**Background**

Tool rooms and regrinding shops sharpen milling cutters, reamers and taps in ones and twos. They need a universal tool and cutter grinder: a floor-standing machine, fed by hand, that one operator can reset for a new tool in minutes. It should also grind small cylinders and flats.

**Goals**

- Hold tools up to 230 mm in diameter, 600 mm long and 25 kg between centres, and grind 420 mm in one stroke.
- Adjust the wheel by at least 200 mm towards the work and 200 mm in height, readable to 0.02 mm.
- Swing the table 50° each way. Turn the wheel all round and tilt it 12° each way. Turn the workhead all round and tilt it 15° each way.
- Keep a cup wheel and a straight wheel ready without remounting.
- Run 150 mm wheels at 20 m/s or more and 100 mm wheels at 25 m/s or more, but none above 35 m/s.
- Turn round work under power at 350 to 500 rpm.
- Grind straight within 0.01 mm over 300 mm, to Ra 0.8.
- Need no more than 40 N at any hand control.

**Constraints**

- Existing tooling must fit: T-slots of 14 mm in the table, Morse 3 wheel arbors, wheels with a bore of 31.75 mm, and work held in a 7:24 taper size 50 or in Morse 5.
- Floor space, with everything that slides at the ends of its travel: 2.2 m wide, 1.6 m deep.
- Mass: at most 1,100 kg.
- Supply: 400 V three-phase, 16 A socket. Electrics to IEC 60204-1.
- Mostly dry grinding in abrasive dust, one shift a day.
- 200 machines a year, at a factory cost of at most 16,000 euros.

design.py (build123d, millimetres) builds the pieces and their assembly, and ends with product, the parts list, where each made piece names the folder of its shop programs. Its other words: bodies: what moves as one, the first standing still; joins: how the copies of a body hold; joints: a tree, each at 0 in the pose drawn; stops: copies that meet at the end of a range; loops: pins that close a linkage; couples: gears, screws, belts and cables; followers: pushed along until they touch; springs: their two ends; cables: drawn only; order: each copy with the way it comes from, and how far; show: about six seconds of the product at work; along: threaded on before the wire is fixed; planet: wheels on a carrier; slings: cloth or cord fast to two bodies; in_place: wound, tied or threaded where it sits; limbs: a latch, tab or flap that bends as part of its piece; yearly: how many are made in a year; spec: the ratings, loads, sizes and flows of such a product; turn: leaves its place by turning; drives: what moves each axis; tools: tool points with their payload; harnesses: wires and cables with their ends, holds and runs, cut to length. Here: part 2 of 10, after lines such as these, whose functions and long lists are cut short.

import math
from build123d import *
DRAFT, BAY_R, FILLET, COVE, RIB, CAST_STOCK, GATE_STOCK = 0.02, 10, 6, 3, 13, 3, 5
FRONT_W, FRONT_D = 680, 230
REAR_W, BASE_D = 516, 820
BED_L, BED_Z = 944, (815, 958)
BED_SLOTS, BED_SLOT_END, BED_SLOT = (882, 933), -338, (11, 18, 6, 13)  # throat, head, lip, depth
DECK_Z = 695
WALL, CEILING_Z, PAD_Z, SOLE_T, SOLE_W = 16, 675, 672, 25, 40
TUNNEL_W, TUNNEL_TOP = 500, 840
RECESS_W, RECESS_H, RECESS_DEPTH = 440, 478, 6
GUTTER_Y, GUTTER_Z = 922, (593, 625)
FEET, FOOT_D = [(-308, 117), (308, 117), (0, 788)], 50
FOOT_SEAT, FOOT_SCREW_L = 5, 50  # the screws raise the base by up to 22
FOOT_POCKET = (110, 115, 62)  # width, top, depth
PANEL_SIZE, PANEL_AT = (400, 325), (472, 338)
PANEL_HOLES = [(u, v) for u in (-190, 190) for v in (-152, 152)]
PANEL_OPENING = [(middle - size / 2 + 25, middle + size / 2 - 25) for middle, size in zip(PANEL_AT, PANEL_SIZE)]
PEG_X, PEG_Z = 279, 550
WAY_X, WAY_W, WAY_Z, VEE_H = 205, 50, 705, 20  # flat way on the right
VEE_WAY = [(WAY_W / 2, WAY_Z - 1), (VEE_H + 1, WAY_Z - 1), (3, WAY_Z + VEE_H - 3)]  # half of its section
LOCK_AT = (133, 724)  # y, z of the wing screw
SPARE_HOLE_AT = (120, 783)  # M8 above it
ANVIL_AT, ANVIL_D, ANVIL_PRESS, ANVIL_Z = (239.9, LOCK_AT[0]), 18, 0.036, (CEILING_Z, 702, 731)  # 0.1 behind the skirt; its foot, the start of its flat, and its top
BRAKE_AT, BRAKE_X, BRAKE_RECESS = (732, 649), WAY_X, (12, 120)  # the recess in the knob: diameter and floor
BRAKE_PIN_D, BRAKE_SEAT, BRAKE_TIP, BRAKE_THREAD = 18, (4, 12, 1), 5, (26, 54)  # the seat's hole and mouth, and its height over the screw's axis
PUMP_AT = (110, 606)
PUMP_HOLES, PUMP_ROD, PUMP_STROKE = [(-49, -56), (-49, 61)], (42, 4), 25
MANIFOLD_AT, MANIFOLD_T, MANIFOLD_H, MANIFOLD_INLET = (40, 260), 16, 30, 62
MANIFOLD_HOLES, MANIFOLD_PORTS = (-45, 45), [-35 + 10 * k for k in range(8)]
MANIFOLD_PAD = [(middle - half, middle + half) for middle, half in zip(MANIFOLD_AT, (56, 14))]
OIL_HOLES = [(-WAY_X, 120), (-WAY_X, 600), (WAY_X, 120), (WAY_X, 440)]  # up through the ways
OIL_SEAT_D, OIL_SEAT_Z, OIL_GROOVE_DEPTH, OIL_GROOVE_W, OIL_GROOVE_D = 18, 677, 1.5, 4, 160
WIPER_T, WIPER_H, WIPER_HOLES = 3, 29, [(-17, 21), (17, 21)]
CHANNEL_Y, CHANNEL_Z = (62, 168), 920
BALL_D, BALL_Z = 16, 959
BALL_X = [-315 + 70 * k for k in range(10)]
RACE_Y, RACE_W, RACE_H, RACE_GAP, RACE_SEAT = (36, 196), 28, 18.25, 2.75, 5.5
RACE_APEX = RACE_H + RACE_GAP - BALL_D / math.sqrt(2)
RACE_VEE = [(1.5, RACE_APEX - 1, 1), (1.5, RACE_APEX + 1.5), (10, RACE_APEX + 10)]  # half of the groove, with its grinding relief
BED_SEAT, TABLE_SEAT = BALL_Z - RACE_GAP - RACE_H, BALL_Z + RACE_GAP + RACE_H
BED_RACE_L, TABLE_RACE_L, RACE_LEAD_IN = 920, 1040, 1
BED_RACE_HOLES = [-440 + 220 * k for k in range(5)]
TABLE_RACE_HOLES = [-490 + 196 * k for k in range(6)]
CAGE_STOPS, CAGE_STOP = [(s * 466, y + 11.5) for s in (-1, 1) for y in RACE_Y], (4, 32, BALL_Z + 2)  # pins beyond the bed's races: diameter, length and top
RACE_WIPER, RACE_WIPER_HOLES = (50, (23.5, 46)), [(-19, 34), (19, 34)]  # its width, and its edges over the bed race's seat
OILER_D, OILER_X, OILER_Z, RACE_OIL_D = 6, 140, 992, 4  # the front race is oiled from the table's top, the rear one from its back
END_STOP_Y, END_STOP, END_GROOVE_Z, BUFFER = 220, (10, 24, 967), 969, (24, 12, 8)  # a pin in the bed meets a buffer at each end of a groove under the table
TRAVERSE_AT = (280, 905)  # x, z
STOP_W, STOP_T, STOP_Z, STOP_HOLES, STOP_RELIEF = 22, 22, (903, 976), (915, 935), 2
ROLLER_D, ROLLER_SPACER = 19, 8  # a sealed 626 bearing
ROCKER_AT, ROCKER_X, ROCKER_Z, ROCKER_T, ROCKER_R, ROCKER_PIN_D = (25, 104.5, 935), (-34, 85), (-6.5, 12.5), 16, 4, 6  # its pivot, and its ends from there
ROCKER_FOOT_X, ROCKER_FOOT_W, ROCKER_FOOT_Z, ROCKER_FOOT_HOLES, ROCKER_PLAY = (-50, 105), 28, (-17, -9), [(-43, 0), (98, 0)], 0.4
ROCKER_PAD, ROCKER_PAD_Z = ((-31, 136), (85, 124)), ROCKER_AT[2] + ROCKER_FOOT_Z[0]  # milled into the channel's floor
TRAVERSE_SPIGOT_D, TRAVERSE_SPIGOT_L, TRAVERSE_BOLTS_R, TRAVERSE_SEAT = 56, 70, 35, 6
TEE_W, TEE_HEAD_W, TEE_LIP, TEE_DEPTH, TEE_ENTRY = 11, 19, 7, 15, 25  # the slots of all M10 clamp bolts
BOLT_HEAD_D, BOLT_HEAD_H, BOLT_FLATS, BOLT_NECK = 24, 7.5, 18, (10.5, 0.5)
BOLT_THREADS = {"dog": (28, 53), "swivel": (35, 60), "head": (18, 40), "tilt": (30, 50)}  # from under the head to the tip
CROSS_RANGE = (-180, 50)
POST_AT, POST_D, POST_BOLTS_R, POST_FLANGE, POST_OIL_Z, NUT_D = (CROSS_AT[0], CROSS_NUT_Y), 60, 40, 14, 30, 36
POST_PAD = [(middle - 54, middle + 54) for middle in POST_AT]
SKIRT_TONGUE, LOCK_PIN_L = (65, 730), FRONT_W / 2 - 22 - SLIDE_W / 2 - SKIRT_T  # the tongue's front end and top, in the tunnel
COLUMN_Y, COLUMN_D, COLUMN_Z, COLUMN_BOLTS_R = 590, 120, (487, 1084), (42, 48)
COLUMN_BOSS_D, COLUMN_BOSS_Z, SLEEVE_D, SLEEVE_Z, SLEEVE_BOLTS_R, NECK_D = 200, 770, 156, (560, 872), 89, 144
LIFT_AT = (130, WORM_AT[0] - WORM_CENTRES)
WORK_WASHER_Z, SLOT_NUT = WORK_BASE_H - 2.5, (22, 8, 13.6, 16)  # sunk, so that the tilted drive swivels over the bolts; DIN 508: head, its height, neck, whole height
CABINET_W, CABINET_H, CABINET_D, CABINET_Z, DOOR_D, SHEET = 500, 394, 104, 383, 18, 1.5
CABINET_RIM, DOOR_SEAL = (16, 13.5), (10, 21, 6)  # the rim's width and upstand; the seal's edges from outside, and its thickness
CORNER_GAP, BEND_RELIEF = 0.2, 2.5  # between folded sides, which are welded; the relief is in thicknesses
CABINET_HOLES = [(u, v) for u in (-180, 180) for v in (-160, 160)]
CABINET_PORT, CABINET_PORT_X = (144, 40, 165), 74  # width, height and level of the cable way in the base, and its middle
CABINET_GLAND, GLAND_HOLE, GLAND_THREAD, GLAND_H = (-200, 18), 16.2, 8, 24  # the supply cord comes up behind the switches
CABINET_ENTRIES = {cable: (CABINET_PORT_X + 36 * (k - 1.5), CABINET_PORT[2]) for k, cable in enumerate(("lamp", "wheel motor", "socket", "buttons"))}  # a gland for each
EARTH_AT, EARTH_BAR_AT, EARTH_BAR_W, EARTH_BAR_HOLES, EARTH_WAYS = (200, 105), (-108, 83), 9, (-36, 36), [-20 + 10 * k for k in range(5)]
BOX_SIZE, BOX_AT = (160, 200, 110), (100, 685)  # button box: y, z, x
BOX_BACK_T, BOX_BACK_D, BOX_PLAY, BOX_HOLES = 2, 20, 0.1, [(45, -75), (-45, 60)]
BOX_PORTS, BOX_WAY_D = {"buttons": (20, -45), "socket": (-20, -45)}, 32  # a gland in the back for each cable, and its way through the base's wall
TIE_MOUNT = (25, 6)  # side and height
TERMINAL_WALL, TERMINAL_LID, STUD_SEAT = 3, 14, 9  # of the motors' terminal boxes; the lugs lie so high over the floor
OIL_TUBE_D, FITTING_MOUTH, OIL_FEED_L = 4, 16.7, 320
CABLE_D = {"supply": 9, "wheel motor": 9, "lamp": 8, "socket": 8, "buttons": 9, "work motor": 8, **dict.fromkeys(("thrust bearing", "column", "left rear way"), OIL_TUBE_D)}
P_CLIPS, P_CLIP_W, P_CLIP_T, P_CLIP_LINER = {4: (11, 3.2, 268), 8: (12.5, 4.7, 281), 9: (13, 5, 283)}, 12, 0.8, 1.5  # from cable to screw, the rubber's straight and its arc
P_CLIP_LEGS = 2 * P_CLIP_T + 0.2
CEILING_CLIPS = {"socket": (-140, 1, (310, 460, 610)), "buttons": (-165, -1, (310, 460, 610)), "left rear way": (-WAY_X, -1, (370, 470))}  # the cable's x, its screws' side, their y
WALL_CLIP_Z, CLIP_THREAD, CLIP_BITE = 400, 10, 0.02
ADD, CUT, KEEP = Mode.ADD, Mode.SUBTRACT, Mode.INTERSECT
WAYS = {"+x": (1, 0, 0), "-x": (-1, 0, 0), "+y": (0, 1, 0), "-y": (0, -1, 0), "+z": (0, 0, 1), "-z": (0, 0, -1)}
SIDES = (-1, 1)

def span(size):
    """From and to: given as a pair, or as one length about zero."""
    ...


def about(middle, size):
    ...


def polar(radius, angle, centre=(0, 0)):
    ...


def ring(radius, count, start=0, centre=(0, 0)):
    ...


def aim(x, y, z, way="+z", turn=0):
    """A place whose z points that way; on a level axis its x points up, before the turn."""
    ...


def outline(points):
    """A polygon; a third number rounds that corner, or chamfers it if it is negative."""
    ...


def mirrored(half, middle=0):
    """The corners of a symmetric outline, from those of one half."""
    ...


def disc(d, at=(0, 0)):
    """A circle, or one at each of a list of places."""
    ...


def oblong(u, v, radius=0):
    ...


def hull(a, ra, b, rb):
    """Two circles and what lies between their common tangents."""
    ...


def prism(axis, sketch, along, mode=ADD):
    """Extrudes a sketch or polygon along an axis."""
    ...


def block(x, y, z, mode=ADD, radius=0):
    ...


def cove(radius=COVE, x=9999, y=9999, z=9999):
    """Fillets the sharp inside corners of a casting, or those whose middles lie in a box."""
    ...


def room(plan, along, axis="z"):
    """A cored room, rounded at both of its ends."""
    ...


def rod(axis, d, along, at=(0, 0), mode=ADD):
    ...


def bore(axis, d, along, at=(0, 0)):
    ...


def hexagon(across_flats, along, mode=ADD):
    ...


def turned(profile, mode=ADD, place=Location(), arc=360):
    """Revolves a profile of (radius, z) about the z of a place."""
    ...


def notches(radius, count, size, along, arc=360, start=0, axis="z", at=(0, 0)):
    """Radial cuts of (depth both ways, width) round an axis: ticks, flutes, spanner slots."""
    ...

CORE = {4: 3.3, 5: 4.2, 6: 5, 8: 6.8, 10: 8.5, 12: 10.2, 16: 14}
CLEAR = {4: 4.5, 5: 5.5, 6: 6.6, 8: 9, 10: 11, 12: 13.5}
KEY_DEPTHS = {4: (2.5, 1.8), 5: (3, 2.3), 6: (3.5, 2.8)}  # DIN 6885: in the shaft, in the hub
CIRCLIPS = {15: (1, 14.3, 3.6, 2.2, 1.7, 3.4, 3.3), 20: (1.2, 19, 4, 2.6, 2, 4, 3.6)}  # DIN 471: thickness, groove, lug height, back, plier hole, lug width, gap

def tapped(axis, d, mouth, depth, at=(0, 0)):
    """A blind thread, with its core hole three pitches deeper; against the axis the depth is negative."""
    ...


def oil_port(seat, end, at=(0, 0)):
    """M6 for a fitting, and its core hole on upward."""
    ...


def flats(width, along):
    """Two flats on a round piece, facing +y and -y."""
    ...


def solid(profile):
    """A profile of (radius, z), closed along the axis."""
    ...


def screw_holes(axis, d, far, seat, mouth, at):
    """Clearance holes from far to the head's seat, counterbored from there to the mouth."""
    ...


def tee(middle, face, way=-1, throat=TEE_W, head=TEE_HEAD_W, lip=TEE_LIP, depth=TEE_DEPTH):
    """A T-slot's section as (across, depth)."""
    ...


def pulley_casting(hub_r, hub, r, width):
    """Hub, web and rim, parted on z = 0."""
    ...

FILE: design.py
def cast_pulley(hub_r, hub, r, width):
    """The casting, turned on its rim and the ends of its hub."""
    add(pulley_casting(hub_r, hub, r, width))
    turned([(0, hub[0]), (hub_r + 5, hub[0]), (hub_r + 5, -width / 2), (r, -width / 2, -0.5), (r, width / 2, -0.5), (hub_r + 5, width / 2), (hub_r + 5, hub[1]), (0, hub[1])], KEEP)


def fold(axis, face, s, length, *section):
    """A length of folded sheet on one side of a tray; its section is drawn inward from that side's face."""
    prism(axis, [(s * (face - u), *rest) for u, *rest in section], length - 2 * CORNER_GAP)


def tray(width, height, depth, t):
    """Sheet on z = 0 with four sides folded up at a radius of one thickness, relieved where the bends meet."""
    for axis, face, along in (("y", width / 2, height), ("x", height / 2, width)):
        for s in SIDES:
            fold(axis, face, s, along - 4 * t, (face, 0), (0, 0, 2 * t), (0, depth), (t, depth), (t, t, t), (face, t))
            fold(axis, face, s, along - 2 * t, (0, BEND_RELIEF * t), (0, depth), (t, depth), (t, BEND_RELIEF * t))


def cabinet_rim(face, s, along, top, start):
    """Along x: a mitred lip, and the upstand that meets the door's seal."""
    (inner, upstand), t = CABINET_RIM, SHEET
    end = inner - BEND_RELIEF * t
    prism("z", mirrored([(along / 2 - u - CORNER_GAP, s * (face - u)) for u in (start, end)]), (top - t, top))
    fold("x", face, s, along - 2 * inner, (end, top), (inner - t, top, t), (inner - t, top + upstand), (inner, top + upstand), (inner, top - t, 2 * t), (end, top - t))


# ---------------------------------------------------------------- standard parts

CAP_HEADS = {4: (7, 3), 5: (8.5, 4), 6: (10, 5), 8: (13, 6), 10: (16, 8), 12: (18, 10)}  # head, key
BUTTON_HEADS = {4: (7.6, 2.2, 2.5), 5: (9.5, 2.75, 3), 6: (10.5, 3.3, 4)}  # head, height, key
HEXAGONS = {5: (8, 3.5, 4.7), 6: (10, 4, 5.2), 8: (13, 5.3, 6.8), 10: (16, 6.4, 8.4), 12: (18, 7.5, 10.8), 16: (24, 10, 14.8)}  # flats, head, nut
WASHERS = {6: (6.4, 12, 1.6), 8: (8.4, 16, 1.6), 10: (10.5, 20, 2), 12: (13, 24, 2.5)}
BEARINGS = {626: (6, ROLLER_D, 6), 6004: (20, 42, 12), 7204: (20, 47, 14), 7008: (40, 68, 15), 7014: (70, 110, 20), 51104: (20, 35, 10)}
BEARING_BALLS = {7204: (8.37, 10, 1), 7008: (8.12, 17, 1), 7014: (11.6, 20, 1.1), 51104: (5.556, 13, 0.3)}  # ball, count, corner of the rings
SPRING_WASHER, WEDGE_WASHER, TOOTHED_WASHERS = (12.5, 19, 1.8), (8.7, 13.5, 2.5), {4: (4.3, 8, 0.5), 6: (6.4, 11, 0.7)}  # bore, outside, thickness
WAVE_WASHER = (25.3, 35, 0.4, 1.2)  # bore, outside, strip, working height
PLUNGER_BALL, PLUNGER_STROKE = 2.5, 0.8
SPRING_PIN_TAPERS = {4: 0.75, 5: 1, 6: 1.3, 10: 2.2}
CLINCH_NUT = (7.9, 2, 5.4, 0.9)  # M4: body and its height, shank and its length


def make_cap_screw(d, length):
    head, key = CAP_HEADS[d]
    with BuildPart() as screw:
        turned([(0, -length), (d / 2 - 0.6, -length), (d / 2, 0.6 - length), (d / 2, 0), (head / 2, 0), (head / 2, 0.9 * d), (head / 2 - 0.1 * d, d), (0, d)])
        hexagon(key, (0.45 * d, d), CUT)
    return screw.part


def make_button_screw(d, length):
    head, height, key = BUTTON_HEADS[d]
    with BuildPart() as screw:
        turned([(0, -length), (d / 2, -length), (d / 2, 0), (head / 2, 0), (head / 2, 0.15 * height), (0.38 * head, 0.7 * height, height), (0.2 * head, height), (0, height)])
        hexagon(key, (0.4 * height, height), CUT)
    return screw.part


def make_hex_screw(d, length):
    with BuildPart() as screw:
        rod("z", d, (-length, 0))
        hexagon(HEXAGONS[d][0], (0, HEXAGONS[d][1]))
    return screw.part


def make_set_screw(d, length):
    with BuildPart() as screw:
        turned([(0, -length), (d / 2 - 0.6, -length), (d / 2, 0.6 - length), (d / 2, 0), (0, 0)])
        hexagon(d / 2, (-0.39 * length, 0), CUT)
    return screw.part


def make_nut(d, height=None):
    height = height or HEXAGONS[d][2]
    with BuildPart() as nut:
        hexagon(HEXAGONS[d][0], (0, height))
        bore("z", d, (0, height))
    return nut.part


def make_clinch_nut():
    """Its body stands on z = 0, its shank in the sheet below."""
    body, height, shank, length = CLINCH_NUT
    with BuildPart() as nut:
        rod("z", body, (0, height))
        rod("z", shank, (-length, 0))
        bore("z", 4, (-length, height))
    return nut.part


def make_dome_nut(d):
    r = 0.475 * HEXAGONS[d][0]
    with BuildPart() as nut:
        hexagon(HEXAGONS[d][0], (0, 0.8 * d))
        turned([(0, 0), (r, 0), (r, 2 * d, r - 0.3), (0, 2 * d)])
        bore("z", d, (0, 1.2 * d))
    return nut.part


def make_washer(d):
    hole, outside, t = WASHERS[d]
    with BuildPart() as washer:
        turned(oblong((hole / 2, outside / 2), (0, t)))
    return washer.part


def make_spring_washer():
    """JIS B 1251 2H for M12, pressed flat."""
    hole, outside, t = SPRING_WASHER
    with BuildPart() as washer:
        turned(oblong((hole / 2, outside / 2), (0, t)))
    return washer.part


def make_spring_pin(d, length):
    """ISO 8752; it hangs from z = 0."""
    with BuildPart() as pin:
        rod("z", d, (-length, 0))
        chamfer(pin.edges().filter_by(GeomType.CIRCLE), SPRING_PIN_TAPERS[d], 0.1 * d)
        bore("z", 0.6 * d, (-length, 0))
        block(0.12 * d, (-d, 0), (-length, 0), CUT)
    return pin.part


def make_dowel(d, length, lead):
    """ISO 8734; it stands on its lead of 15 degrees."""
    with BuildPart() as pin:
        turned(solid([(d / 2 - lead * math.tan(math.radians(15)), 0), (d / 2, lead), (d / 2, length, 0.08 * d)]))
    return pin.part


def make_circlip(d):
    thickness, groove, lug, back, hole, wide, gap = CIRCLIPS[d]
    r, middle = groove / 2, (gap + wide) / 2
    with BuildPart() as clip:
        rod("z", groove + 1.6 * back, (0, thickness), (0, 0.2 * back))
        block(gap + 2 * wide, (-r - lug, -0.6 * r), (0, thickness))
        rod("z", groove + 2 * lug, (0, thickness), mode=KEEP)
        bore("z", groove, (0, thickness))
        block(gap, (-r - lug, 0), (0, thickness), CUT)
        bore("z", hole, (0, thickness), [(s * middle, -math.sqrt((r + lug - hole) ** 2 - middle ** 2)) for s in SIDES])
    return clip.part


def make_wave_washer():
    hole, outside, t, height = WAVE_WASHER
    rims = [Edge.make_spline([(*polar(d / 2, a), (height - t) / 2 * (1 + math.cos(math.radians(3 * a)))) for a in range(0, 360, 10)], periodic=True) for d in (hole, outside)]
    with BuildPart() as washer:
        extrude(Face.make_surface_from_curves(*rims), amount=t, dir=WAYS["+z"])
    return washer.part


def make_bush(d, outside, length):
    with BuildPart() as bush:
        turned(oblong((d / 2, outside / 2), (0, length), -0.4))
    return bush.part


def make_shaft_seal(d, outside, width):
    """Its lip looks toward +z."""
    r, height = d / 2, (outside - d) / 2
    case = [(0.93, 0), (1, 0.1), (1, 0.9), (0.93, 1), (0.76, 1), (0.72, 0.95), (0.72, 0.28)]
    lip = [(0.3, 0.28), (0.25, 0.42), (0.4, 0.62), (0.36, 0.88), (0.3, 0.95), (0.23, 0.95), (0, 0.72), (0.2, 0.28), (0.22, 0)]
    with BuildPart() as seal:
        turned([(r + u * height, v * width) for u, v in case] + [(r + u * width, v * width) for u, v in lip])
    return seal.part


def make_plunger_body():
    """M4 x 9; the ball stands out of z = 0."""
    with BuildPart() as body:
        turned([(0, -9), (2, -9, -0.3), (2, 0, -0.3), (1.23, 0), (1.23, -0.15), (1.3, -0.15), (1.3, -5.5), (0, -5.5)])
        block(4, 0.6, (-9, -8.3), CUT)
    return body.part


def make_plunger_ball():
    with BuildPart() as ball:
        with Locations((0, 0, PLUNGER_STROKE - PLUNGER_BALL / 2)):
            Sphere(PLUNGER_BALL / 2)
    return ball.part


def make_drag_screw():
    """M5 x 6 with its tip, which ends on z = 0."""
    with BuildPart() as screw:
        turned([(0, 2.3), (1.2, 2.3), (1.2, 1.2), (2.5, 1.2, -0.5), (2.5, 6, -0.5), (0, 6)])
        hexagon(2.5, (4, 6), CUT)
    return screw.part


def make_drag_tip():
    with BuildPart() as tip:
        turned([(0, 0), (1.2, 0, -0.2), (1.2, 2.3), (0, 2.3)])
    return tip.part


def make_oil_fitting():
    """M6 for a 4 mm tube; z = 0 is its seat."""
    with BuildPart() as fitting:
        turned([(0, -5), (3, -5, -0.6), (3, 0), (4.9, 0), (4.9, 14.5, -0.6), (0, 14.5)])
        hexagon(10, (0, 4))
        for d, floor in ((3, -5), (4.2, 1.7), (6, 8.5)):
            bore("z", d, (floor, 14.5))
    return fitting.part


def make_oil_fitting_collar():
    with BuildPart() as collar:
        turned([(2.1, 10), (2.95, 10), (2.95, 15.6), (4, 15.6), (4, FITTING_MOUTH, -0.3), (2.1, FITTING_MOUTH)])
    return collar.part


def make_grease_nipple():
    """DIN 71412 A, M6; z = 0 is its seat."""
    with BuildPart() as nipple:
        turned([(1, -5.5), (3, -5.5, -0.6), (3, 3), (2.3, 4), (2.3, 6), (3.25, 7.2), (3.25, 8), (2, 10), (1, 10)])
        hexagon(7, (0, 3))
    return nipple.part


def make_oiler():
    """DIN 3410 F; its face lies flush on z = 0, shut by a sprung ball."""
    r = OILER_D / 2 + 0.02
    with BuildPart() as oiler:
        turned([(1.9, -OILER_D), (r, -OILER_D, -0.5), (r, 0), (1.5, 0), (1.5, -1.2), (1.9, -1.2)])
        with Locations((0, 0, -1.8)):
            Sphere(1.75)
    return oiler.part


def make_spacer(outside, length):
    with BuildPart() as spacer:
        turned(oblong((CLEAR[6] / 2, outside / 2), (0, length)))
    return spacer.part


def make_ball(d):
    with BuildPart() as ball:
        Sphere(d / 2)
    return ball.part


def make_key(width, length):
    """DIN 6885 A; it lies along x, on z = 0."""
    with BuildPart() as key:
        with BuildSketch():
            SlotOverall(length, width)
        extrude(amount=width)
        chamfer(key.edges().filter_by(Plane.XY), 0.3)
    return key.part


def make_inner_ring(number):
    d, outside, width = BEARINGS[number]
    with BuildPart() as inner:
        turned(oblong((d / 2, d / 2 + 0.16 * (outside - d)), (0, width)))
    return inner.part


def make_outer_ring(number):
    """With the room of balls and cage, which stand back from its faces."""
    d, outside, width = BEARINGS[number]
    with BuildPart() as outer:
        turned(oblong((outside / 2 - 0.16 * (outside - d), outside / 2), (0, width)))
        turned(oblong((d / 2 + 0.16 * (outside - d) + 0.03, outside / 2 - 1), (0.6, width - 0.6)))
    return outer.part


def make_angular_outer_ring(number):
    """Its back, with the high shoulder, lies on z = 0."""
    (d, outside, width), (ball, _, corner) = BEARINGS[number], BEARING_BALLS[number]
    mean = (d + outside) / 4
    high, low = mean + 0.2 * ball, mean + 0.47 * ball
    with BuildPart() as outer:
        with BuildSketch(Plane.XZ):
            Polygon((high, 0), (outside / 2, 0), (outside / 2, width), (low, width), (low, width / 2), (high, width / 2), align=None)
            with Locations((mean, width / 2)):
                Circle(0.52 * ball, mode=CUT)
        revolve(axis=Axis.Z)
        chamfer(outer.edges().filter_by(GeomType.CIRCLE).group_by(SortBy.RADIUS)[-1], corner)
    return outer.part


def make_angular_inner_ring(number):
    """With balls and cage."""
    (d, outside, width), (ball, count, corner) = BEARINGS[number], BEARING_BALLS[number]
    mean = (d + outside) / 4
    with BuildPart() as inner:
        turned(oblong((d / 2, mean - 0.3 * ball), (0, width)))
        chamfer(inner.edges().filter_by(GeomType.CIRCLE).group_by(SortBy.RADIUS)[0], corner)
        turned(oblong(about(mean, 0.24 * ball), about(width / 2, 0.86 * width)))
        with Locations((0, 0, width / 2)):
            with PolarLocations(mean, count):
                Sphere(ball / 2)
    return inner.part


def make_wedge_washer():
    """A pair, whose ramps are steeper than the screw's thread."""
    hole, outside, t = WEDGE_WASHER
    with BuildPart() as washer:
        for z in (0, t / 2):
            turned([(hole / 2, z), (outside / 2, z, -0.2), (outside / 2, z + t / 2, -0.2), (hole / 2, z + t / 2)])
    return washer.part


def make_toothed_washer(d):
    """DIN 6797 A, pressed flat."""
    hole, outside, t = TOOTHED_WASHERS[d]
    with BuildPart() as washer:
        turned(oblong((hole / 2, outside / 2), (0, t)))
        notches(outside / 2, 8, ((outside - hole) / 2, outside / 6), (0, t))
    return washer.part


def make_thrust_washer(hole, outside):
    """A grooved washer of the 51104, its back on z = 0."""
    (d, overall, height), (ball, _, corner) = BEARINGS[51104], BEARING_BALLS[51104]
    face = height / 2 - 0.275 * ball
    with BuildPart() as washer:
        turned([(hole / 2, 0, corner), (outside / 2, 0, corner), (outside / 2, face), (hole / 2, face)])
        with Locations((0, 0, height / 2 + 0.02 * (ball - 1))):
            Torus((d + overall) / 4, 0.52 * ball, mode=CUT)
    return washer.part


def make_thrust_bearing_balls():
    (d, outside, _), (ball, count, _) = BEARINGS[51104], BEARING_BALLS[51104]
    mean = (d + outside) / 4
    with BuildPart() as balls:
        turned(oblong(about(mean, 1.16 * ball), 0.35 * ball))
        with PolarLocations(mean, count):
            Sphere(ball / 2)
    return balls.part


def make_lock_nut(d, outside, height):
    with BuildPart() as nut:
        turned(oblong((d / 2, outside / 2), (0, height)))
        notches(outside / 2, 4, (5, 6), (0, height))
    return nut.part


def make_gland():
    """M16 x 1.5, for cables of 4.5 to 10."""
    with BuildPart() as gland:
        turned([(4.5, -GLAND_THREAD), (8, -GLAND_THREAD), (8, 5), (10.5, 5), (10.5, GLAND_H, 4), (4.5, GLAND_H)])
        hexagon(19, (0, 3.5))
    return gland.part


def make_gland_nut():
    with BuildPart() as nut:
        hexagon(22, (0, 5))
        bore("z", 16, (0, 5))
    return nut.part


def clip_axis(d):
    """The height of a P-clip's cable over its seat."""
    return d / 2 + P_CLIP_LINER + P_CLIP_T


def make_p_clip(d):
    """The cable runs along y above x = 0, and the screw stands at +x."""
    hole, r, bend, upper = P_CLIPS[d][0], clip_axis(d) - P_CLIP_T / 2, 1.5 + P_CLIP_T / 2, P_CLIP_LEGS - P_CLIP_T / 2
    end, fall = hole + P_CLIP_W / 2, math.degrees(math.asin((clip_axis(d) - upper - bend) / (r + bend)))
    knee = polar(r + bend, fall)[0]
    with BuildPart() as band:
        with BuildLine(Plane.XZ) as path:
            Line((end, P_CLIP_T / 2), (0, P_CLIP_T / 2))
            CenterArc((0, clip_axis(d)), r, -90, -270 - fall)
            CenterArc((knee, upper + bend), bend, 180 - fall, 90 + fall)
            Line((knee, upper), (end, upper))
        with BuildSketch(Plane((end, 0, P_CLIP_T / 2), x_dir=WAYS["+y"], z_dir=WAYS["-x"])):
            Rectangle(P_CLIP_W, P_CLIP_T)
        sweep(path=path.line)
        bore("z", 5.3, (0, P_CLIP_LEGS), (hole, 0))
        fillet(band.edges().filter_by(Axis.Z).group_by(Axis.X)[-1], 0.4 * P_CLIP_W)
    return band.part


def make_p_clip_liner(d):
    _, straight, arc = P_CLIPS[d]
    with BuildPart() as liner:
        with BuildSketch(Plane.YZ) as channel:
            add(oblong(P_CLIP_W + 2.4, (-P_CLIP_T, P_CLIP_T + P_CLIP_LINER)))
            add([oblong(P_CLIP_W + 0.1, (-0.05, P_CLIP_T + 0.05)), oblong(P_CLIP_W - 4, (-P_CLIP_T, 0))], mode=CUT)
        extrude(amount=straight)
        revolve(channel.sketch, Axis((0, 0, clip_axis(d)), WAYS["+y"]), arc)
        split(bisect_by=Plane.XY)  # the screw presses its lips flat
    return liner.part


def make_tie_mount():  # the tie passes under its bridge along x
    side, height = TIE_MOUNT
    with BuildPart() as mount:
        block(side, side, (0, 2.5), radius=2)
        block(10, 10, (0, height))
        block(10, 5.2, (2.5, height - 1.5), CUT)
    return mount.part


def make_slot_bolt(length):
    """DIN 787 M12 for T-slot 14; z = 0 is the face under the slot's lips."""
    with BuildPart() as bolt:
        block(22, 22, (-8, 0))
        rod("z", 12, (0, length))
    return bolt.part


def make_slot_nut():
    """DIN 508 for a T-slot of 14; z = 0 bears under the slot's lips."""
    head, head_h, width, height = SLOT_NUT
    with BuildPart() as nut:
        prism("x", mirrored([(head / 2, -head_h, -1.6), (head / 2, 0), (width / 2, 0), (width / 2, height - head_h)]), head)
        bore("z", 12, (-head_h, height - head_h))
    return nut.part


def clamp_bolt(use, rise=0):
    """M10; the flats of its head lie along x, and keep it from turning in its T-slot; z = 0 is the face under the lips."""
    with BuildPart() as bolt:
        turned(solid([(BOLT_HEAD_D / 2, -BOLT_HEAD_H, -1.5), (BOLT_HEAD_D / 2, rise), (5, rise), (5, BOLT_THREADS[use][1], -1)]))
        flats(BOLT_FLATS, (-BOLT_HEAD_H, rise))
    return bolt.part


def make_belt(section, diameters, distance):
    """Round a pulley at the origin and one on the x axis."""
    width, height, above = section
    r1, r2 = (d / 2 for d in diameters)
    root = width / 2 - height * math.tan(math.radians(18))
    shape = outline([(-r1 - above, -width / 2), (-r1 - above, width / 2), (height - above - r1, root), (height - above - r1, -root)])
    with BuildPart() as belt:
        sweep(Plane.XZ.location * shape, path=hull((0, 0), r1, (distance, 0), r2).wire())
    return belt.part


def motor_feet(m):
    return [(-m["C"] - x, s * m["A"] / 2) for x in (0, m["B"]) for s in SIDES]


def terminal_box(m):
    """The middle of the floor of a motor's terminal box; the gland lies toward -y."""
    return Pos(m["box"][3], 0, m["H"] + m["body"] / 2 + 2 + TERMINAL_WALL) * Rot(0, 0, 0 if m["gland"][1] < 0 else 180)


def motor_studs(m):
    """In the terminal box: the three studs nearer the gland, the three behind them, and the earth stud."""
    pitch, near = m["studs"], 42 - m["box"][1] / 2
    return [*[(k * pitch, near + row * pitch) for row in (0, 1) for k in (-1, 0, 1)], (-1.5 * pitch - 3.5, near)]


def make_motor(m):
    """The feet stand on z = 0; the shaft points to +x from its shoulder at x = 0."""
    r, h = m["body"] / 2, m["H"]
    axis, ribbed = (0, h), (m["cowl"] - m["length"], -0.36 * r)
    length, width, top, middle = m["box"]
    feet = about(-m["C"] - m["B"] / 2, m["B"] + 2.4 * m["K"])
    (gland_x, wall, gland_z), floor = m["gland"], terminal_box(m).position.Z
    gland_boss = (wall, wall - math.copysign(GLAND_THREAD, wall))
    with BuildPart() as motor:
        rod("x", 1.7 * r, (ribbed[0] - 10, ribbed[1]), axis)
        for k in range(-3, 4):  # cooling fins, level at the sides and upright above and below
            offset = 0.19 * r * k
            reach = 2 * math.sqrt(r * r - offset * offset)
            block(ribbed, reach, about(h + offset, 3))
            block(ribbed, about(offset, 3), about(h, reach - 4))
        turned([(0, ribbed[1]), (0.95 * r, ribbed[1]), (0.95 * r, -0.14 * r, 0.1 * r), (0.45 * r, -0.08 * r), (0.4 * r, -1), (0, -1)], place=aim(0, 0, h, "+x"))  # end shield
        rod("x", 2 * r - 3, (ribbed[0] - 10, ribbed[0]), axis)  # seat of the cowl
        for x in (ribbed[0] + 8, ribbed[1] - 3):  # lugs of the tie screws
            rod("x", 0.2 * r, about(x, 16), ring(0.93 * r, 4, 45, axis))
        rod("x", 0.13 * r, (ribbed[1] + 5, ribbed[1] + 9), ring(0.93 * r, 4, 45, axis))  # their heads
        for x, s in ((x, s) for x in about(sum(ribbed) / 2, 0.6 * r) for s in SIDES):  # pads for fitting the feet at the side, and studs for the rating plate
            turned([(0, 0.8 * r), (0.13 * r, 0.8 * r), (0.13 * r, 1.04 * r, 1), (2.5, 1.04 * r), (2.5, 0.9 * r), (0, 0.9 * r)], place=Pos(x, 0, h) * Rot(s * 52, 0, 0))
            rod("y", 6, (s * 0.8 * r, s * (r + 0.5)), (1.6 * x - 0.3 * sum(ribbed), h))
        for s in SIDES:
            edge = m["A"] / 2 + 1.2 * m["K"]
            block(feet, (s * 0.42 * r, s * edge), (0, m["foot"]))
            prism("x", [(s * 0.42 * r, 1), (s * edge, 1), (s * edge, m["foot"]), (s * 0.7 * r, h - 0.62 * r), (s * 0.42 * r, h - 0.62 * r)], about(-m["C"] - m["B"] / 2, m["B"] - 3.4 * m["K"]))
        bore("z", m["K"], (0, m["foot"]), motor_feet(m))
        for x, y in motor_feet(m):  # the fins leave room for the foot bolts
            prism("z", hull((x, y), 0.95 * m["K"], (x, 1.5 * y), 0.95 * m["K"]), (m["foot"], m["foot"] + 3.2 * m["K"]), CUT)
        block(about(middle, length - 12), width - 16, (h + 0.7 * r, h + r + 4))  # terminal box
        block(about(middle, length), width, (h + r + 2, h + top - TERMINAL_LID), radius=5)
        block(about(middle, length - 2 * TERMINAL_WALL), width - 2 * TERMINAL_WALL, (floor, h + top), CUT, 8)
        block(about(gland_x, 22), gland_boss, (floor, h + top - TERMINAL_LID))
        bore("y", 16, gland_boss, (gland_x, gland_z))
        bore("x", m["D"] + 1.1, (ribbed[0] - 10, 0), axis)
    return motor.part


def make_motor_lid(m):
    """With its four captive screws."""
    length, width, top, middle = m["box"]
    top += m["H"]
    with BuildPart() as lid:
        block(about(middle, length + 5), width + 5, (top - TERMINAL_LID, top - 7), radius=6)
        block(about(middle, length - 8), width - 8, (top - 7, top), radius=9)
        rod("z", 7, (top - 7, top - 4), [(middle + u * (length / 2 - 2.5), v * (width / 2 - 2.5)) for u in SIDES for v in SIDES])
        block(about(middle, length - 14), width - 14, (top - TERMINAL_LID, top - TERMINAL_WALL), CUT, 6)
    return lid.part


def make_motor_terminals(m, star=False):
    """A board with six studs M4, and the earth stud on its boss; a ring lug lies between the two nuts of each."""
    studs, pitch, t = motor_studs(m), m["studs"], STUD_SEAT - 3
    with BuildPart() as board:
        block(2 * pitch + 12, (studs[0][1] - 6, studs[3][1] + 6), (0, t), radius=2)
        prism("z", hull(studs[-1], 4, studs[0], 4), (0, t))
        rod("z", 4, (t, STUD_SEAT + 6), studs)
        for at, along in ((at, along) for at in studs for along in ((t, STUD_SEAT), (STUD_SEAT + 1, STUD_SEAT + 4))):
            prism("z", ring(7 / math.sqrt(3), 6, 0, at), along)
        if star:
            prism("z", hull(studs[3], 4.5, studs[5], 4.5), (STUD_SEAT, STUD_SEAT + 1))
    return board.part


def make_motor_cowl(m, arcs=False):
    """Along z, its grille of square holes or of arcs on z = 0."""
    r = m["body"] / 2
    pitch = r / 8
    with BuildPart() as cowl:
        turned([(0, 0), (r, 0, 0.2 * r), (r, m["cowl"]), (r - 1.5, m["cowl"]), (r - 1.5, 1.5, 0.2 * r - 1.5), (0, 1.5)])
        with BuildSketch():
            if arcs:
                for k in range(4, 0, -1):
                    Circle(1.45 * k * pitch)
                    Circle((1.45 * k - 0.8) * pitch, mode=CUT)
                Rectangle(1.4 * pitch, 2 * r, mode=CUT)
            else:
                with Locations(*[(i * pitch, j * pitch) for i in range(-6, 7) for j in range(-6, 7) if 1.2 < math.hypot(i, j) < 5.9]):
                    Rectangle(0.65 * pitch, 0.65 * pitch)
        extrude(amount=2, mode=CUT)
    return cowl.part


def make_motor_shaft(m):
    """Along z from its shoulder, with its key and fan."""
    fan = (12 - m["length"], m["cowl"] - m["length"] - 14)
    with BuildPart() as shaft:
        rod("z", m["D"] + 1, (fan[0], 0))
        rod("z", m["D"], (0, m["E"]))
        block((0, m["D"] / 2 + m["key"] - KEY_DEPTHS[m["key"]][0]), m["key"], (4, m["E"] - 4))
        block(0.8 * m["body"], 3, fan)
        block(3, 0.8 * m["body"], fan)
    return shaft.part


# ---------------------------------------------------------------- base

def base_plan(inset, radius):
    front, rear = FRONT_W / 2 - inset, REAR_W / 2 - inset
    return mirrored([(front, inset, radius), (front, FRONT_D - inset, radius), (rear, FRONT_D - inset + DRAFT * (front - rear), radius), (rear, BASE_D - inset, radius)])


def base_hollow():
    """The plan of the base's inside, between its ribs."""
    with BuildSketch(mode=Mode.PRIVATE) as plan:
        add(outline(base_plan(WALL, 0)))
        for s in SIDES:
            add([oblong((s * (REAR_W / 2 - SOLE_W + 1), s * REAR_W / 2), about(y, RIB)) for y in (260, 690)], mode=CUT)
            add(oblong(about(s * 110, RIB), (0, SOLE_W - 1)), mode=CUT)
        fillet(plan.vertices(), RIB / 2 - 0.2)
    return plan.sketch

def base_casting():
    """Moulded on its side; cores form its front, top, back and inside."""
    front, rear, bed, tunnel = FRONT_W / 2, REAR_W / 2, BED_L / 2, TUNNEL_W / 2
    bed_roof, trough, (width, top, depth) = CHANNEL_Z - WALL, GUTTER_Z[0] + 10, FOOT_POCKET
    soffit, eaves = GUTTER_Z[0] - DRAFT * (front - rear), BED_Z[0] - DRAFT * (bed - front)
    with BuildPart(mode=Mode.PRIVATE) as recess:
        prism("y", mirrored([(RECESS_W / 2, -10), (RECESS_W / 2, RECESS_H, 28)]), (0, RECESS_DEPTH))
        fillet(recess.faces().sort_by(Axis.Y)[-1].edges(), COVE)
    with BuildPart() as base:
        block(FRONT_W, (FRONT_D - 20, GUTTER_Y), (soffit, GUTTER_Z[1]), radius=8)  # gutter round the rear block
        prism("y", mirrored([(front, GUTTER_Z[1]), (front, GUTTER_Z[0]), (rear, soffit)]), (0, GUTTER_Y), KEEP)
        room(oblong(FRONT_W - 20, (FRONT_D - 15, GUTTER_Y - 10), 8), (trough, DECK_Z))
        prism("y", mirrored([(rear, soffit - 10), (rear, soffit, COVE), (front, GUTTER_Z[0]), (rear + 50, trough), (rear, trough, 30), (rear, trough + 40)]), (FRONT_D - 5, BASE_D - 4))
        prism("x", [(BASE_D - 4, trough), (BASE_D, soffit - 10), (BASE_D, soffit, COVE), (BASE_D + 10, soffit), (BASE_D + 10, trough), (BASE_D, trough, FILLET), (BASE_D, trough + 10)], REAR_W - 8)
        prism("z", base_plan(0, 4), (0, DECK_Z))
        block(BED_L, (0, FRONT_D), (BED_Z[0] - 5, BED_Z[1]), radius=4)
        prism("y", mirrored([(bed, BED_Z[0] - 6), (bed, BED_Z[0]), (front, eaves)]), (0, FRONT_D), CUT)  # draft under the bed's ends
        block(FRONT_W, (0, FRONT_D), (DECK_Z, BED_Z[0]), radius=4)
        prism("y", mirrored([(front, eaves - 10), (front, eaves, COVE), (bed, BED_Z[0]), (front, BED_Z[0] + 10)]), (4, FRONT_D - 4))
        prism("y", oblong(TUNNEL_W, (DECK_Z, TUNNEL_TOP), COVE), (0, FRONT_D), CUT)
        add(recess.part, mode=CUT)
        prism("x", oblong(CHANNEL_Y, (CHANNEL_Z, BED_Z[1] + 10), 5), BED_L, CUT)  # rope channel

        # cored rooms, sole flange, ribs and bosses
        room(base_hollow(), (SOLE_T, CEILING_Z))
        arch = [(tunnel + WALL, TUNNEL_TOP + WALL, 16), (tunnel + WALL, CEILING_Z - 30, BAY_R), (front - WALL, CEILING_Z - 30, BAY_R), (front - WALL, BED_Z[0] + WALL, 16),
                (bed - WALL, BED_Z[0] + WALL, BAY_R), (bed - WALL, bed_roof, BAY_R)]
        (left, right), walls = about(TRAVERSE_AT[0], 100), (WALL + 10, FRONT_D - WALL - 10)
        room(mirrored(arch), (CHANNEL_Y[0], walls[1]), "y")
        for beside_boss in ([*[(-x, z, r) for x, z, r in arch], (left, bed_roof, BAY_R), (left, TUNNEL_TOP + WALL, BAY_R)], oblong((right, bed - WALL), (BED_Z[0] + WALL, bed_roof), BAY_R),
                            oblong((tunnel + WALL, front - WALL), (CEILING_Z - 30, TUNNEL_TOP + WALL), BAY_R)):  # of the table's feed
            room(beside_boss, (walls[0], CHANNEL_Y[0] + 20), "y")
        for s in SIDES:
            block(about(s * TRAVERSE_AT[0], 100), (CHANNEL_Y[0] + FILLET, CHANNEL_Y[1] - 5), (bed_roof, CHANNEL_Z), CUT, FILLET)  # core openings; the drum turns in the right one
            prism("x", oblong(*PANEL_OPENING, 25), (s * (rear - WALL), s * rear), CUT)
            prism("x", mirrored([(width / 2 + WALL, 0), (width / 2 + WALL, top + WALL, WALL)], FEET[0][1]), (s * (front - depth - 14), s * (front - 5)))
        prism("y", mirrored([(width / 2 + WALL, 0), (width / 2 + WALL, top + WALL, WALL)]), (BASE_D - depth - 14, BASE_D - 5))
        cove(y=(WALL, BASE_D), z=(0, 2 * top))
        with BuildSketch(mode=Mode.PRIVATE) as opening:
            add(outline(base_plan(SOLE_W, 0)))
            add([oblong((s * (front - depth - 14), s * front), (0, FRONT_D)) for s in SIDES] + [oblong(width + 2 * WALL + 2 * FILLET, (BASE_D - depth - 14, BASE_D))], mode=CUT)
            fillet(opening.vertices(), BAY_R)
        prism("z", opening.sketch, (0, SOLE_T + FILLET), CUT)
        rod("x", 30, (tunnel, front), LOCK_AT)
        block((BRAKE_X - 22, rear - 5), about(BRAKE_AT[0], 40), (BRAKE_AT[1] - 20, CEILING_Z), radius=FILLET)
        prism("z", oblong(*POST_PAD, 20), (PAD_Z, CEILING_Z))
        prism("z", oblong(*MANIFOLD_PAD, FILLET), (PAD_Z, CEILING_Z))
        cove(y=about(LOCK_AT[0], 40), z=about(LOCK_AT[1], 40))
        cove(2.5, x=TUNNEL_W, z=(GUTTER_Z[1], CEILING_Z + 1))

        # cross ways, and the opening whose ends stop the column sleeve
        for x, way in ((WAY_X, [(WAY_W / 2, WAY_Z)]), (-WAY_X, VEE_WAY)):
            prism("y", mirrored([(WAY_W / 2 + 5, DECK_Z - 1), (WAY_W / 2 + 5, DECK_Z), (WAY_W / 2, DECK_Z, COVE), *way], x), (0, BASE_D))
        block(200, (COLUMN_Y - SLEEVE_D / 2 + CROSS_RANGE[0], COLUMN_Y + SLEEVE_D / 2 + CROSS_RANGE[1]), (CEILING_Z, DECK_Z), CUT, 20)
        block((70, LIFT_AT[0] + 22), (LIFT_AT[1] + CROSS_RANGE[0] - 25, LIFT_AT[1] + CROSS_RANGE[1] + 25), (CEILING_Z, DECK_Z), CUT, 15)
    return base.part


def oil_groove(x):
    """Across the flat way, as a disc cutter leaves it."""
    with BuildSketch(mode=Mode.PRIVATE) as sketch:
        add(disc(OIL_GROOVE_D, (x, WAY_Z - OIL_GROOVE_DEPTH + OIL_GROOVE_D / 2)))
        add(oblong(about(x, WAY_W), (DECK_Z, WAY_Z + 1)), mode=KEEP)
    return sketch.sketch


def base_clips():
    """The seats of the clips' screws on the rear wall and under the deck; x points from the cable to its screw."""
    reach = {cable: P_CLIPS[d][0] for cable, d in CABLE_D.items()}
    wall = {cable: [aim(s * reach[cable] - CABINET_ENTRIES[cable][0], BASE_D - WALL, WALL_CLIP_Z, "-y", -90 * s)] for s, cable in zip(SIDES, ("wheel motor", "lamp"))}
    deck = {cable: [aim(x + s * reach[cable], y, CEILING_Z, "-z", 90 - 90 * s) for y in row] for cable, (x, s, row) in CEILING_CLIPS.items()}
    return wall, deck


def make_base():  # it is lifted by slings under the bed's ends and by a bar through the side openings
    front, rear, bed = FRONT_W / 2, REAR_W / 2, BED_L / 2
    width, top, depth = FOOT_POCKET
    casting = base_casting()
    with BuildPart() as base:
        add(casting)

        # levelling pockets
        for s in SIDES:
            prism("x", oblong(about(FEET[0][1], width), (SOLE_T, top), 10), (s * (front - depth), s * front), CUT)
        prism("y", oblong(width, (SOLE_T, top), 10), (BASE_D - depth, BASE_D), CUT)
        bore("z", 16, (0, SOLE_T), FEET)
        bore("z", FOOT_D + 2, (0, 9), FEET)

        # oil to the ways
        bore("z", OIL_SEAT_D, (CEILING_Z, OIL_SEAT_Z), OIL_HOLES)
        oil_port(OIL_SEAT_Z, WAY_Z + VEE_H, OIL_HOLES)
        for x, y in OIL_HOLES[2:]:
            prism("y", oil_groove(x), about(y, OIL_GROOVE_W), CUT)

        # slide lock and slide brake
        bore("x", 6.2, (TUNNEL_W / 2, front), LOCK_AT)
        tapped("x", 8, front, -26, LOCK_AT)
        tapped("x", 8, front, -12, SPARE_HOLE_AT)
        bore("z", ANVIL_D, (CEILING_Z, DECK_Z + COVE), ANVIL_AT)
        bore("x", 6.5, (front - WALL, front), (119, 779))  # core vent
        bore("x", CORE[12], (BRAKE_X, rear), BRAKE_AT)
        bore("x", 12, (rear - 30, rear), BRAKE_AT)
        bore("z", BRAKE_PIN_D, (BRAKE_AT[1] - 20, WAY_Z), (BRAKE_X, BRAKE_AT[0]))

        # bed: race seats, the rocker's pad, feed bore and two T-slots for attachments
        for y in RACE_Y:
            block(BED_L, about(y, RACE_W), (BED_SEAT, BED_Z[1]), CUT)
        tapped("z", 5, BED_SEAT, -13, [(x, y) for x in BED_RACE_HOLES for y in RACE_Y])
        for (d, length, end), at in ((CAGE_STOP, CAGE_STOPS), (END_STOP, (0, END_STOP_Y))):
            bore("z", d, (end - length, end), at)
        block(*ROCKER_PAD, (ROCKER_PAD_Z, CHANNEL_Z), CUT, 8)
        bore("z", 6, (CHANNEL_Z - WALL, ROCKER_PAD_Z), [(ROCKER_AT[0] + x, ROCKER_AT[1] + y) for x, y in ROCKER_FOOT_HOLES])
        bore("y", TRAVERSE_SPIGOT_D, (0, CHANNEL_Y[0] + FILLET), TRAVERSE_AT)
        tapped("y", 6, 0, 13, ring(TRAVERSE_BOLTS_R, 3, -90, TRAVERSE_AT))
        for z in BED_SLOTS:
            prism("x", [(y, height) for height, y in tee(z, 0, 1, *BED_SLOT)], (-bed, BED_SLOT_END), CUT)
            bore("y", BED_SLOT[0], (0, BED_SLOT[3]), (BED_SLOT_END, z))
        tapped("y", 8, 0, 14.5, [(0, z) for z in STOP_HOLES])

        # fixings and ways for panels, pegs, pump, nut post, oil manifold, button box and cabinet
        for s in SIDES:
            bore("x", 5, (s * (rear - WALL), s * rear), [(PANEL_AT[0] + u, PANEL_AT[1] + v) for u, v in PANEL_HOLES])
        bore("y", 8, (0, WALL), [(s * PEG_X, PEG_Z) for s in SIDES])
        bore("x", 6, (front - WALL, front), [(PUMP_AT[0] + u, PUMP_AT[1] + v) for u, v in PUMP_HOLES])
        bore("x", 9, (front - WALL, front), PUMP_AT)
        bore("z", POST_D, (PAD_Z, DECK_Z), POST_AT)
        bore("z", 8, (PAD_Z, DECK_Z), ring(POST_BOLTS_R, 4, 45, POST_AT))
        tapped("z", 5, PAD_Z, 12, [(MANIFOLD_AT[0] + x, MANIFOLD_AT[1]) for x in MANIFOLD_HOLES])
        bore("x", 6, (-front, WALL - front), [(BOX_AT[0] - u, BOX_AT[1] + v) for u, v in BOX_HOLES])
        bore("x", BOX_WAY_D, (-front, WALL - front), [(BOX_AT[0] - u, BOX_AT[1] + v) for u, v in BOX_PORTS.values()])
        bore("y", 6, (BASE_D - WALL, BASE_D), [(-u, CABINET_Z + v) for u, v in (*CABINET_HOLES, EARTH_AT)])
        prism("y", oblong(about(-CABINET_PORT_X, CABINET_PORT[0]), about(CABINET_Z + CABINET_PORT[2], CABINET_PORT[1]), 16), (BASE_D - WALL, BASE_D), CUT)

        # cable clips
        wall, deck = ([seat.position for seats in clips.values() for seat in seats] for clips in base_clips())
        bore("y", 5, (BASE_D - WALL, BASE_D), [(at.X, at.Z) for at in wall])
        tapped("z", 5, CEILING_Z, CLIP_THREAD, [(at.X, at.Y) for at in deck])
    return base.part


def make_foot_pad():
    with BuildPart() as pad:
        turned([(0, 0), (FOOT_D / 2, 0, -0.5), (FOOT_D / 2, 8, -2), (8.5, 8), (8.5, FOOT_SEAT), (0, FOOT_SEAT)])
    return pad.part


def make_side_panel():
    with BuildPart() as panel:
        block(*PANEL_SIZE, (0, 2), radius=6)
        bore("z", CLEAR[5], (0, 2), PANEL_HOLES)
    return panel.part


def make_name_plate():
    with BuildPart() as plate:
        block(RECESS_W - 6, 86, (0, 1), radius=2)
    return plate.part


def make_guard_peg():
    """A splash guard hangs on the two pegs for wet work."""
    with BuildPart() as peg:
        turned([(4.5, 0), (15, 0, -0.5), (15, 5), (8, 14), (4.5, 14)])
    return peg.part


def make_wing_screw():
    with BuildPart() as screw:
        turned([(0, -25), (4, -25), (4, 0), (8, 0), (6, 11), (0, 11)])
        for s in SIDES:
            prism("y", hull((s * 4, 5), 4, (s * 13, 13), 7), 4)
    return screw.part


def make_lock_pin():  # the wing screw drives it against the skirt's tongue
    with BuildPart() as pin:
        rod("z", 6, (0, LOCK_PIN_L))
        chamfer(pin.edges().filter_by(GeomType.CIRCLE), 0.5)
    return pin.part


def make_lock_anvil():
    """Stands in the deck and backs the skirt's tongue, so that the lock pinches it and puts no side force on the slide"""
    (_, flat, top), r = (z - ANVIL_Z[0] for z in ANVIL_Z), (ANVIL_D + ANVIL_PRESS) / 2
    with BuildPart() as anvil:
        turned(solid([(r, 0, -0.5), (r, DECK_Z - CEILING_Z), (r - 0.3, DECK_Z - CEILING_Z + 2), (r - 0.3, top, -0.5)]))
        block((0, ANVIL_D), 2 * ANVIL_D, (flat, top), CUT)
    return anvil.part


def make_brake_screw():
    """Its cone enters the brake pin's seat below the middle, and draws the pin down; z = 0 is the pin's axis."""
    start = BRAKE_THREAD[0]
    with BuildPart() as screw:
        turned([(0, BRAKE_TIP), (4.75, BRAKE_TIP, -3.75), (4.75, start), (6, start + 1.25), (6, 57), (8, 57, -0.5), (8, 102), (13, 106), (13, 128, 3), (0, 128)])  # the knob is knurled
        bore("z", BRAKE_RECESS[0], (BRAKE_RECESS[1], 128))
    return screw.part


def make_brake_pin():
    """Its head runs in the slide's T-slot and pulls the flat way down on the base; z = 0 is the brake screw's height"""
    r, way, (hole, mouth, rise) = BRAKE_PIN_D / 2 - 0.04, WAY_Z - BRAKE_AT[1], BRAKE_SEAT
    with BuildPart() as pin:
        turned(solid([(r, -14, -0.5), (r, way - 2), (5, way - 2), (5, way + TEE_LIP), (r, way + TEE_LIP), (r, way + TEE_LIP + 6, -0.5)]))
        turned(solid([(hole / 2, -BRAKE_PIN_D / 2), (hole / 2, (BRAKE_PIN_D - mouth + hole) / 2), (mouth / 2, BRAKE_PIN_D / 2)]), CUT, aim(0, 0, rise, "+x"))
    return pin.part


def make_oil_pump():
    """Its back lies on x = 0; the pull handle points to the front."""
    with BuildPart() as pump:
        prism("y", oblong((14, 85), (-46, 52), 6), (-62, 66))
        prism("y", oblong((13, 86), (-47, 53), 6), (-68, -62))
        block((0, 16), 76, (-44, 50))
        prism("x", oblong((-68, -36), (-66, 71), 4), (0, 5))
        block((0, 16), (-68, -36), (-46, 52))
        bore("x", CLEAR[6], (0, 5), PUMP_HOLES)
        turned([(0, 52), (22, 52), (22, 56), (27, 56), (27, 63, 2), (14, 65), (0, 65)], place=Pos(50, -8, 0))  # filler cap
        rod("z", 10, (52, 60), (23, -36))  # bleed screw
        prism("y", hull((68, -20), 12, (68, 26), 12), (-71, -68))  # sight glass
        prism("y", hull((68, -19), 7, (68, 25), 7), (-71, -69), CUT)
        rod("y", 7, (-70, -68), [(x, z) for x in (21, 78) for z in (-40, 46)])
        rod("y", 20, (-73, -68), PUMP_ROD)
        bore("y", 8.1, (-73, -20), PUMP_ROD)
    return pump.part


def make_pump_handle():
    """The origin is at the rod's inner end."""
    with BuildPart() as handle:
        rod("y", 8, (-84, 0))
        prism("x", [(-80, -32, 3), (-80, 32, 3), (-88, 32, 4), (-96, 0, 60), (-88, -32, 4)], 14)
    return handle.part


def make_pump_plate():
    with BuildPart() as plate:
        block((85, 85.6), (-36, 52), (-28, 34))
    return plate.part


def make_oil_manifold():  # hangs from z = 0, with its inlet at +x
    with BuildPart() as manifold:
        block(106, 20, (-MANIFOLD_T, 0))
        rod("z", 9, (-MANIFOLD_H, -MANIFOLD_T), [(x, 0) for x in MANIFOLD_PORTS])
        rod("x", 9, (0, MANIFOLD_INLET), (0, -MANIFOLD_T / 2))
        bore("z", CLEAR[5], (-MANIFOLD_T, 0), [(x, 0) for x in MANIFOLD_HOLES])
    return manifold.part


# ---------------------------------------------------------------- table

def race(length, holes):
    """Its back lies on z = 0; the balls' centres run RACE_GAP over its face."""
    with BuildPart() as strip:
        block(length, RACE_W - 0.02, (0, RACE_H))
        prism("x", mirrored(RACE_VEE), length, CUT)
        screw_holes("z", 5, 0, RACE_SEAT, RACE_H, [(x, 0) for x in holes])
    return strip.part


def make_bed_race():
    """The ends of its vee are eased for the table's wipers."""
    plain, apex, r = race(BED_RACE_L, BED_RACE_HOLES), RACE_APEX - RACE_LEAD_IN, RACE_OIL_D / 2
    with BuildPart() as strip:
        add(plain)
        for x in span(BED_RACE_L):
            turned(solid([(r, 0), (r, apex + r), (RACE_H - apex, RACE_H)]), CUT, Pos(x, 0))
    return strip.part


def make_table_race():
    plain = race(TABLE_RACE_L, TABLE_RACE_HOLES)
    with BuildPart() as strip:
        add(plain)
        bore("z", RACE_OIL_D, (0, RACE_H), (OILER_X, 0))  # oil drips on the balls
    return strip.part


def race_wiper(thickness, gap):
    """Its tongue fills the bed race's vee, less a gap."""
    width, (low, high) = RACE_WIPER
    with BuildPart() as blade:
        prism("z", mirrored([(2, RACE_APEX + 2 + gap), (8.5 - gap, RACE_APEX + 8.5), (8.5 - gap, low), (width / 2, low), (width / 2, high)]), (0, thickness))
        bore("z", CLEAR[4], (0, thickness), RACE_WIPER_HOLES)
    return blade.part


def make_race_wiper():
    return race_wiper(WIPER_T, 0)


def make_race_wiper_plate():
    return race_wiper(SHEET, 1.5)


def make_table_buffer():  # x = 0 is the face that meets the pin
    length, width, height = BUFFER
    with BuildPart() as pad:
        block((0, length - width / 2), width, (0, height))
        rod("z", width, (0, height), (length - width / 2, 0))
    return pad.part


def make_ball_cage():
    with BuildPart() as cage:
        block(2 * BALL_X[-1] + 40, RACE_W - 2, (0, 5), radius=1)
        bore("z", BALL_D + 0.3, (0, 5), [(x, 0) for x in BALL_X])
    return cage.part
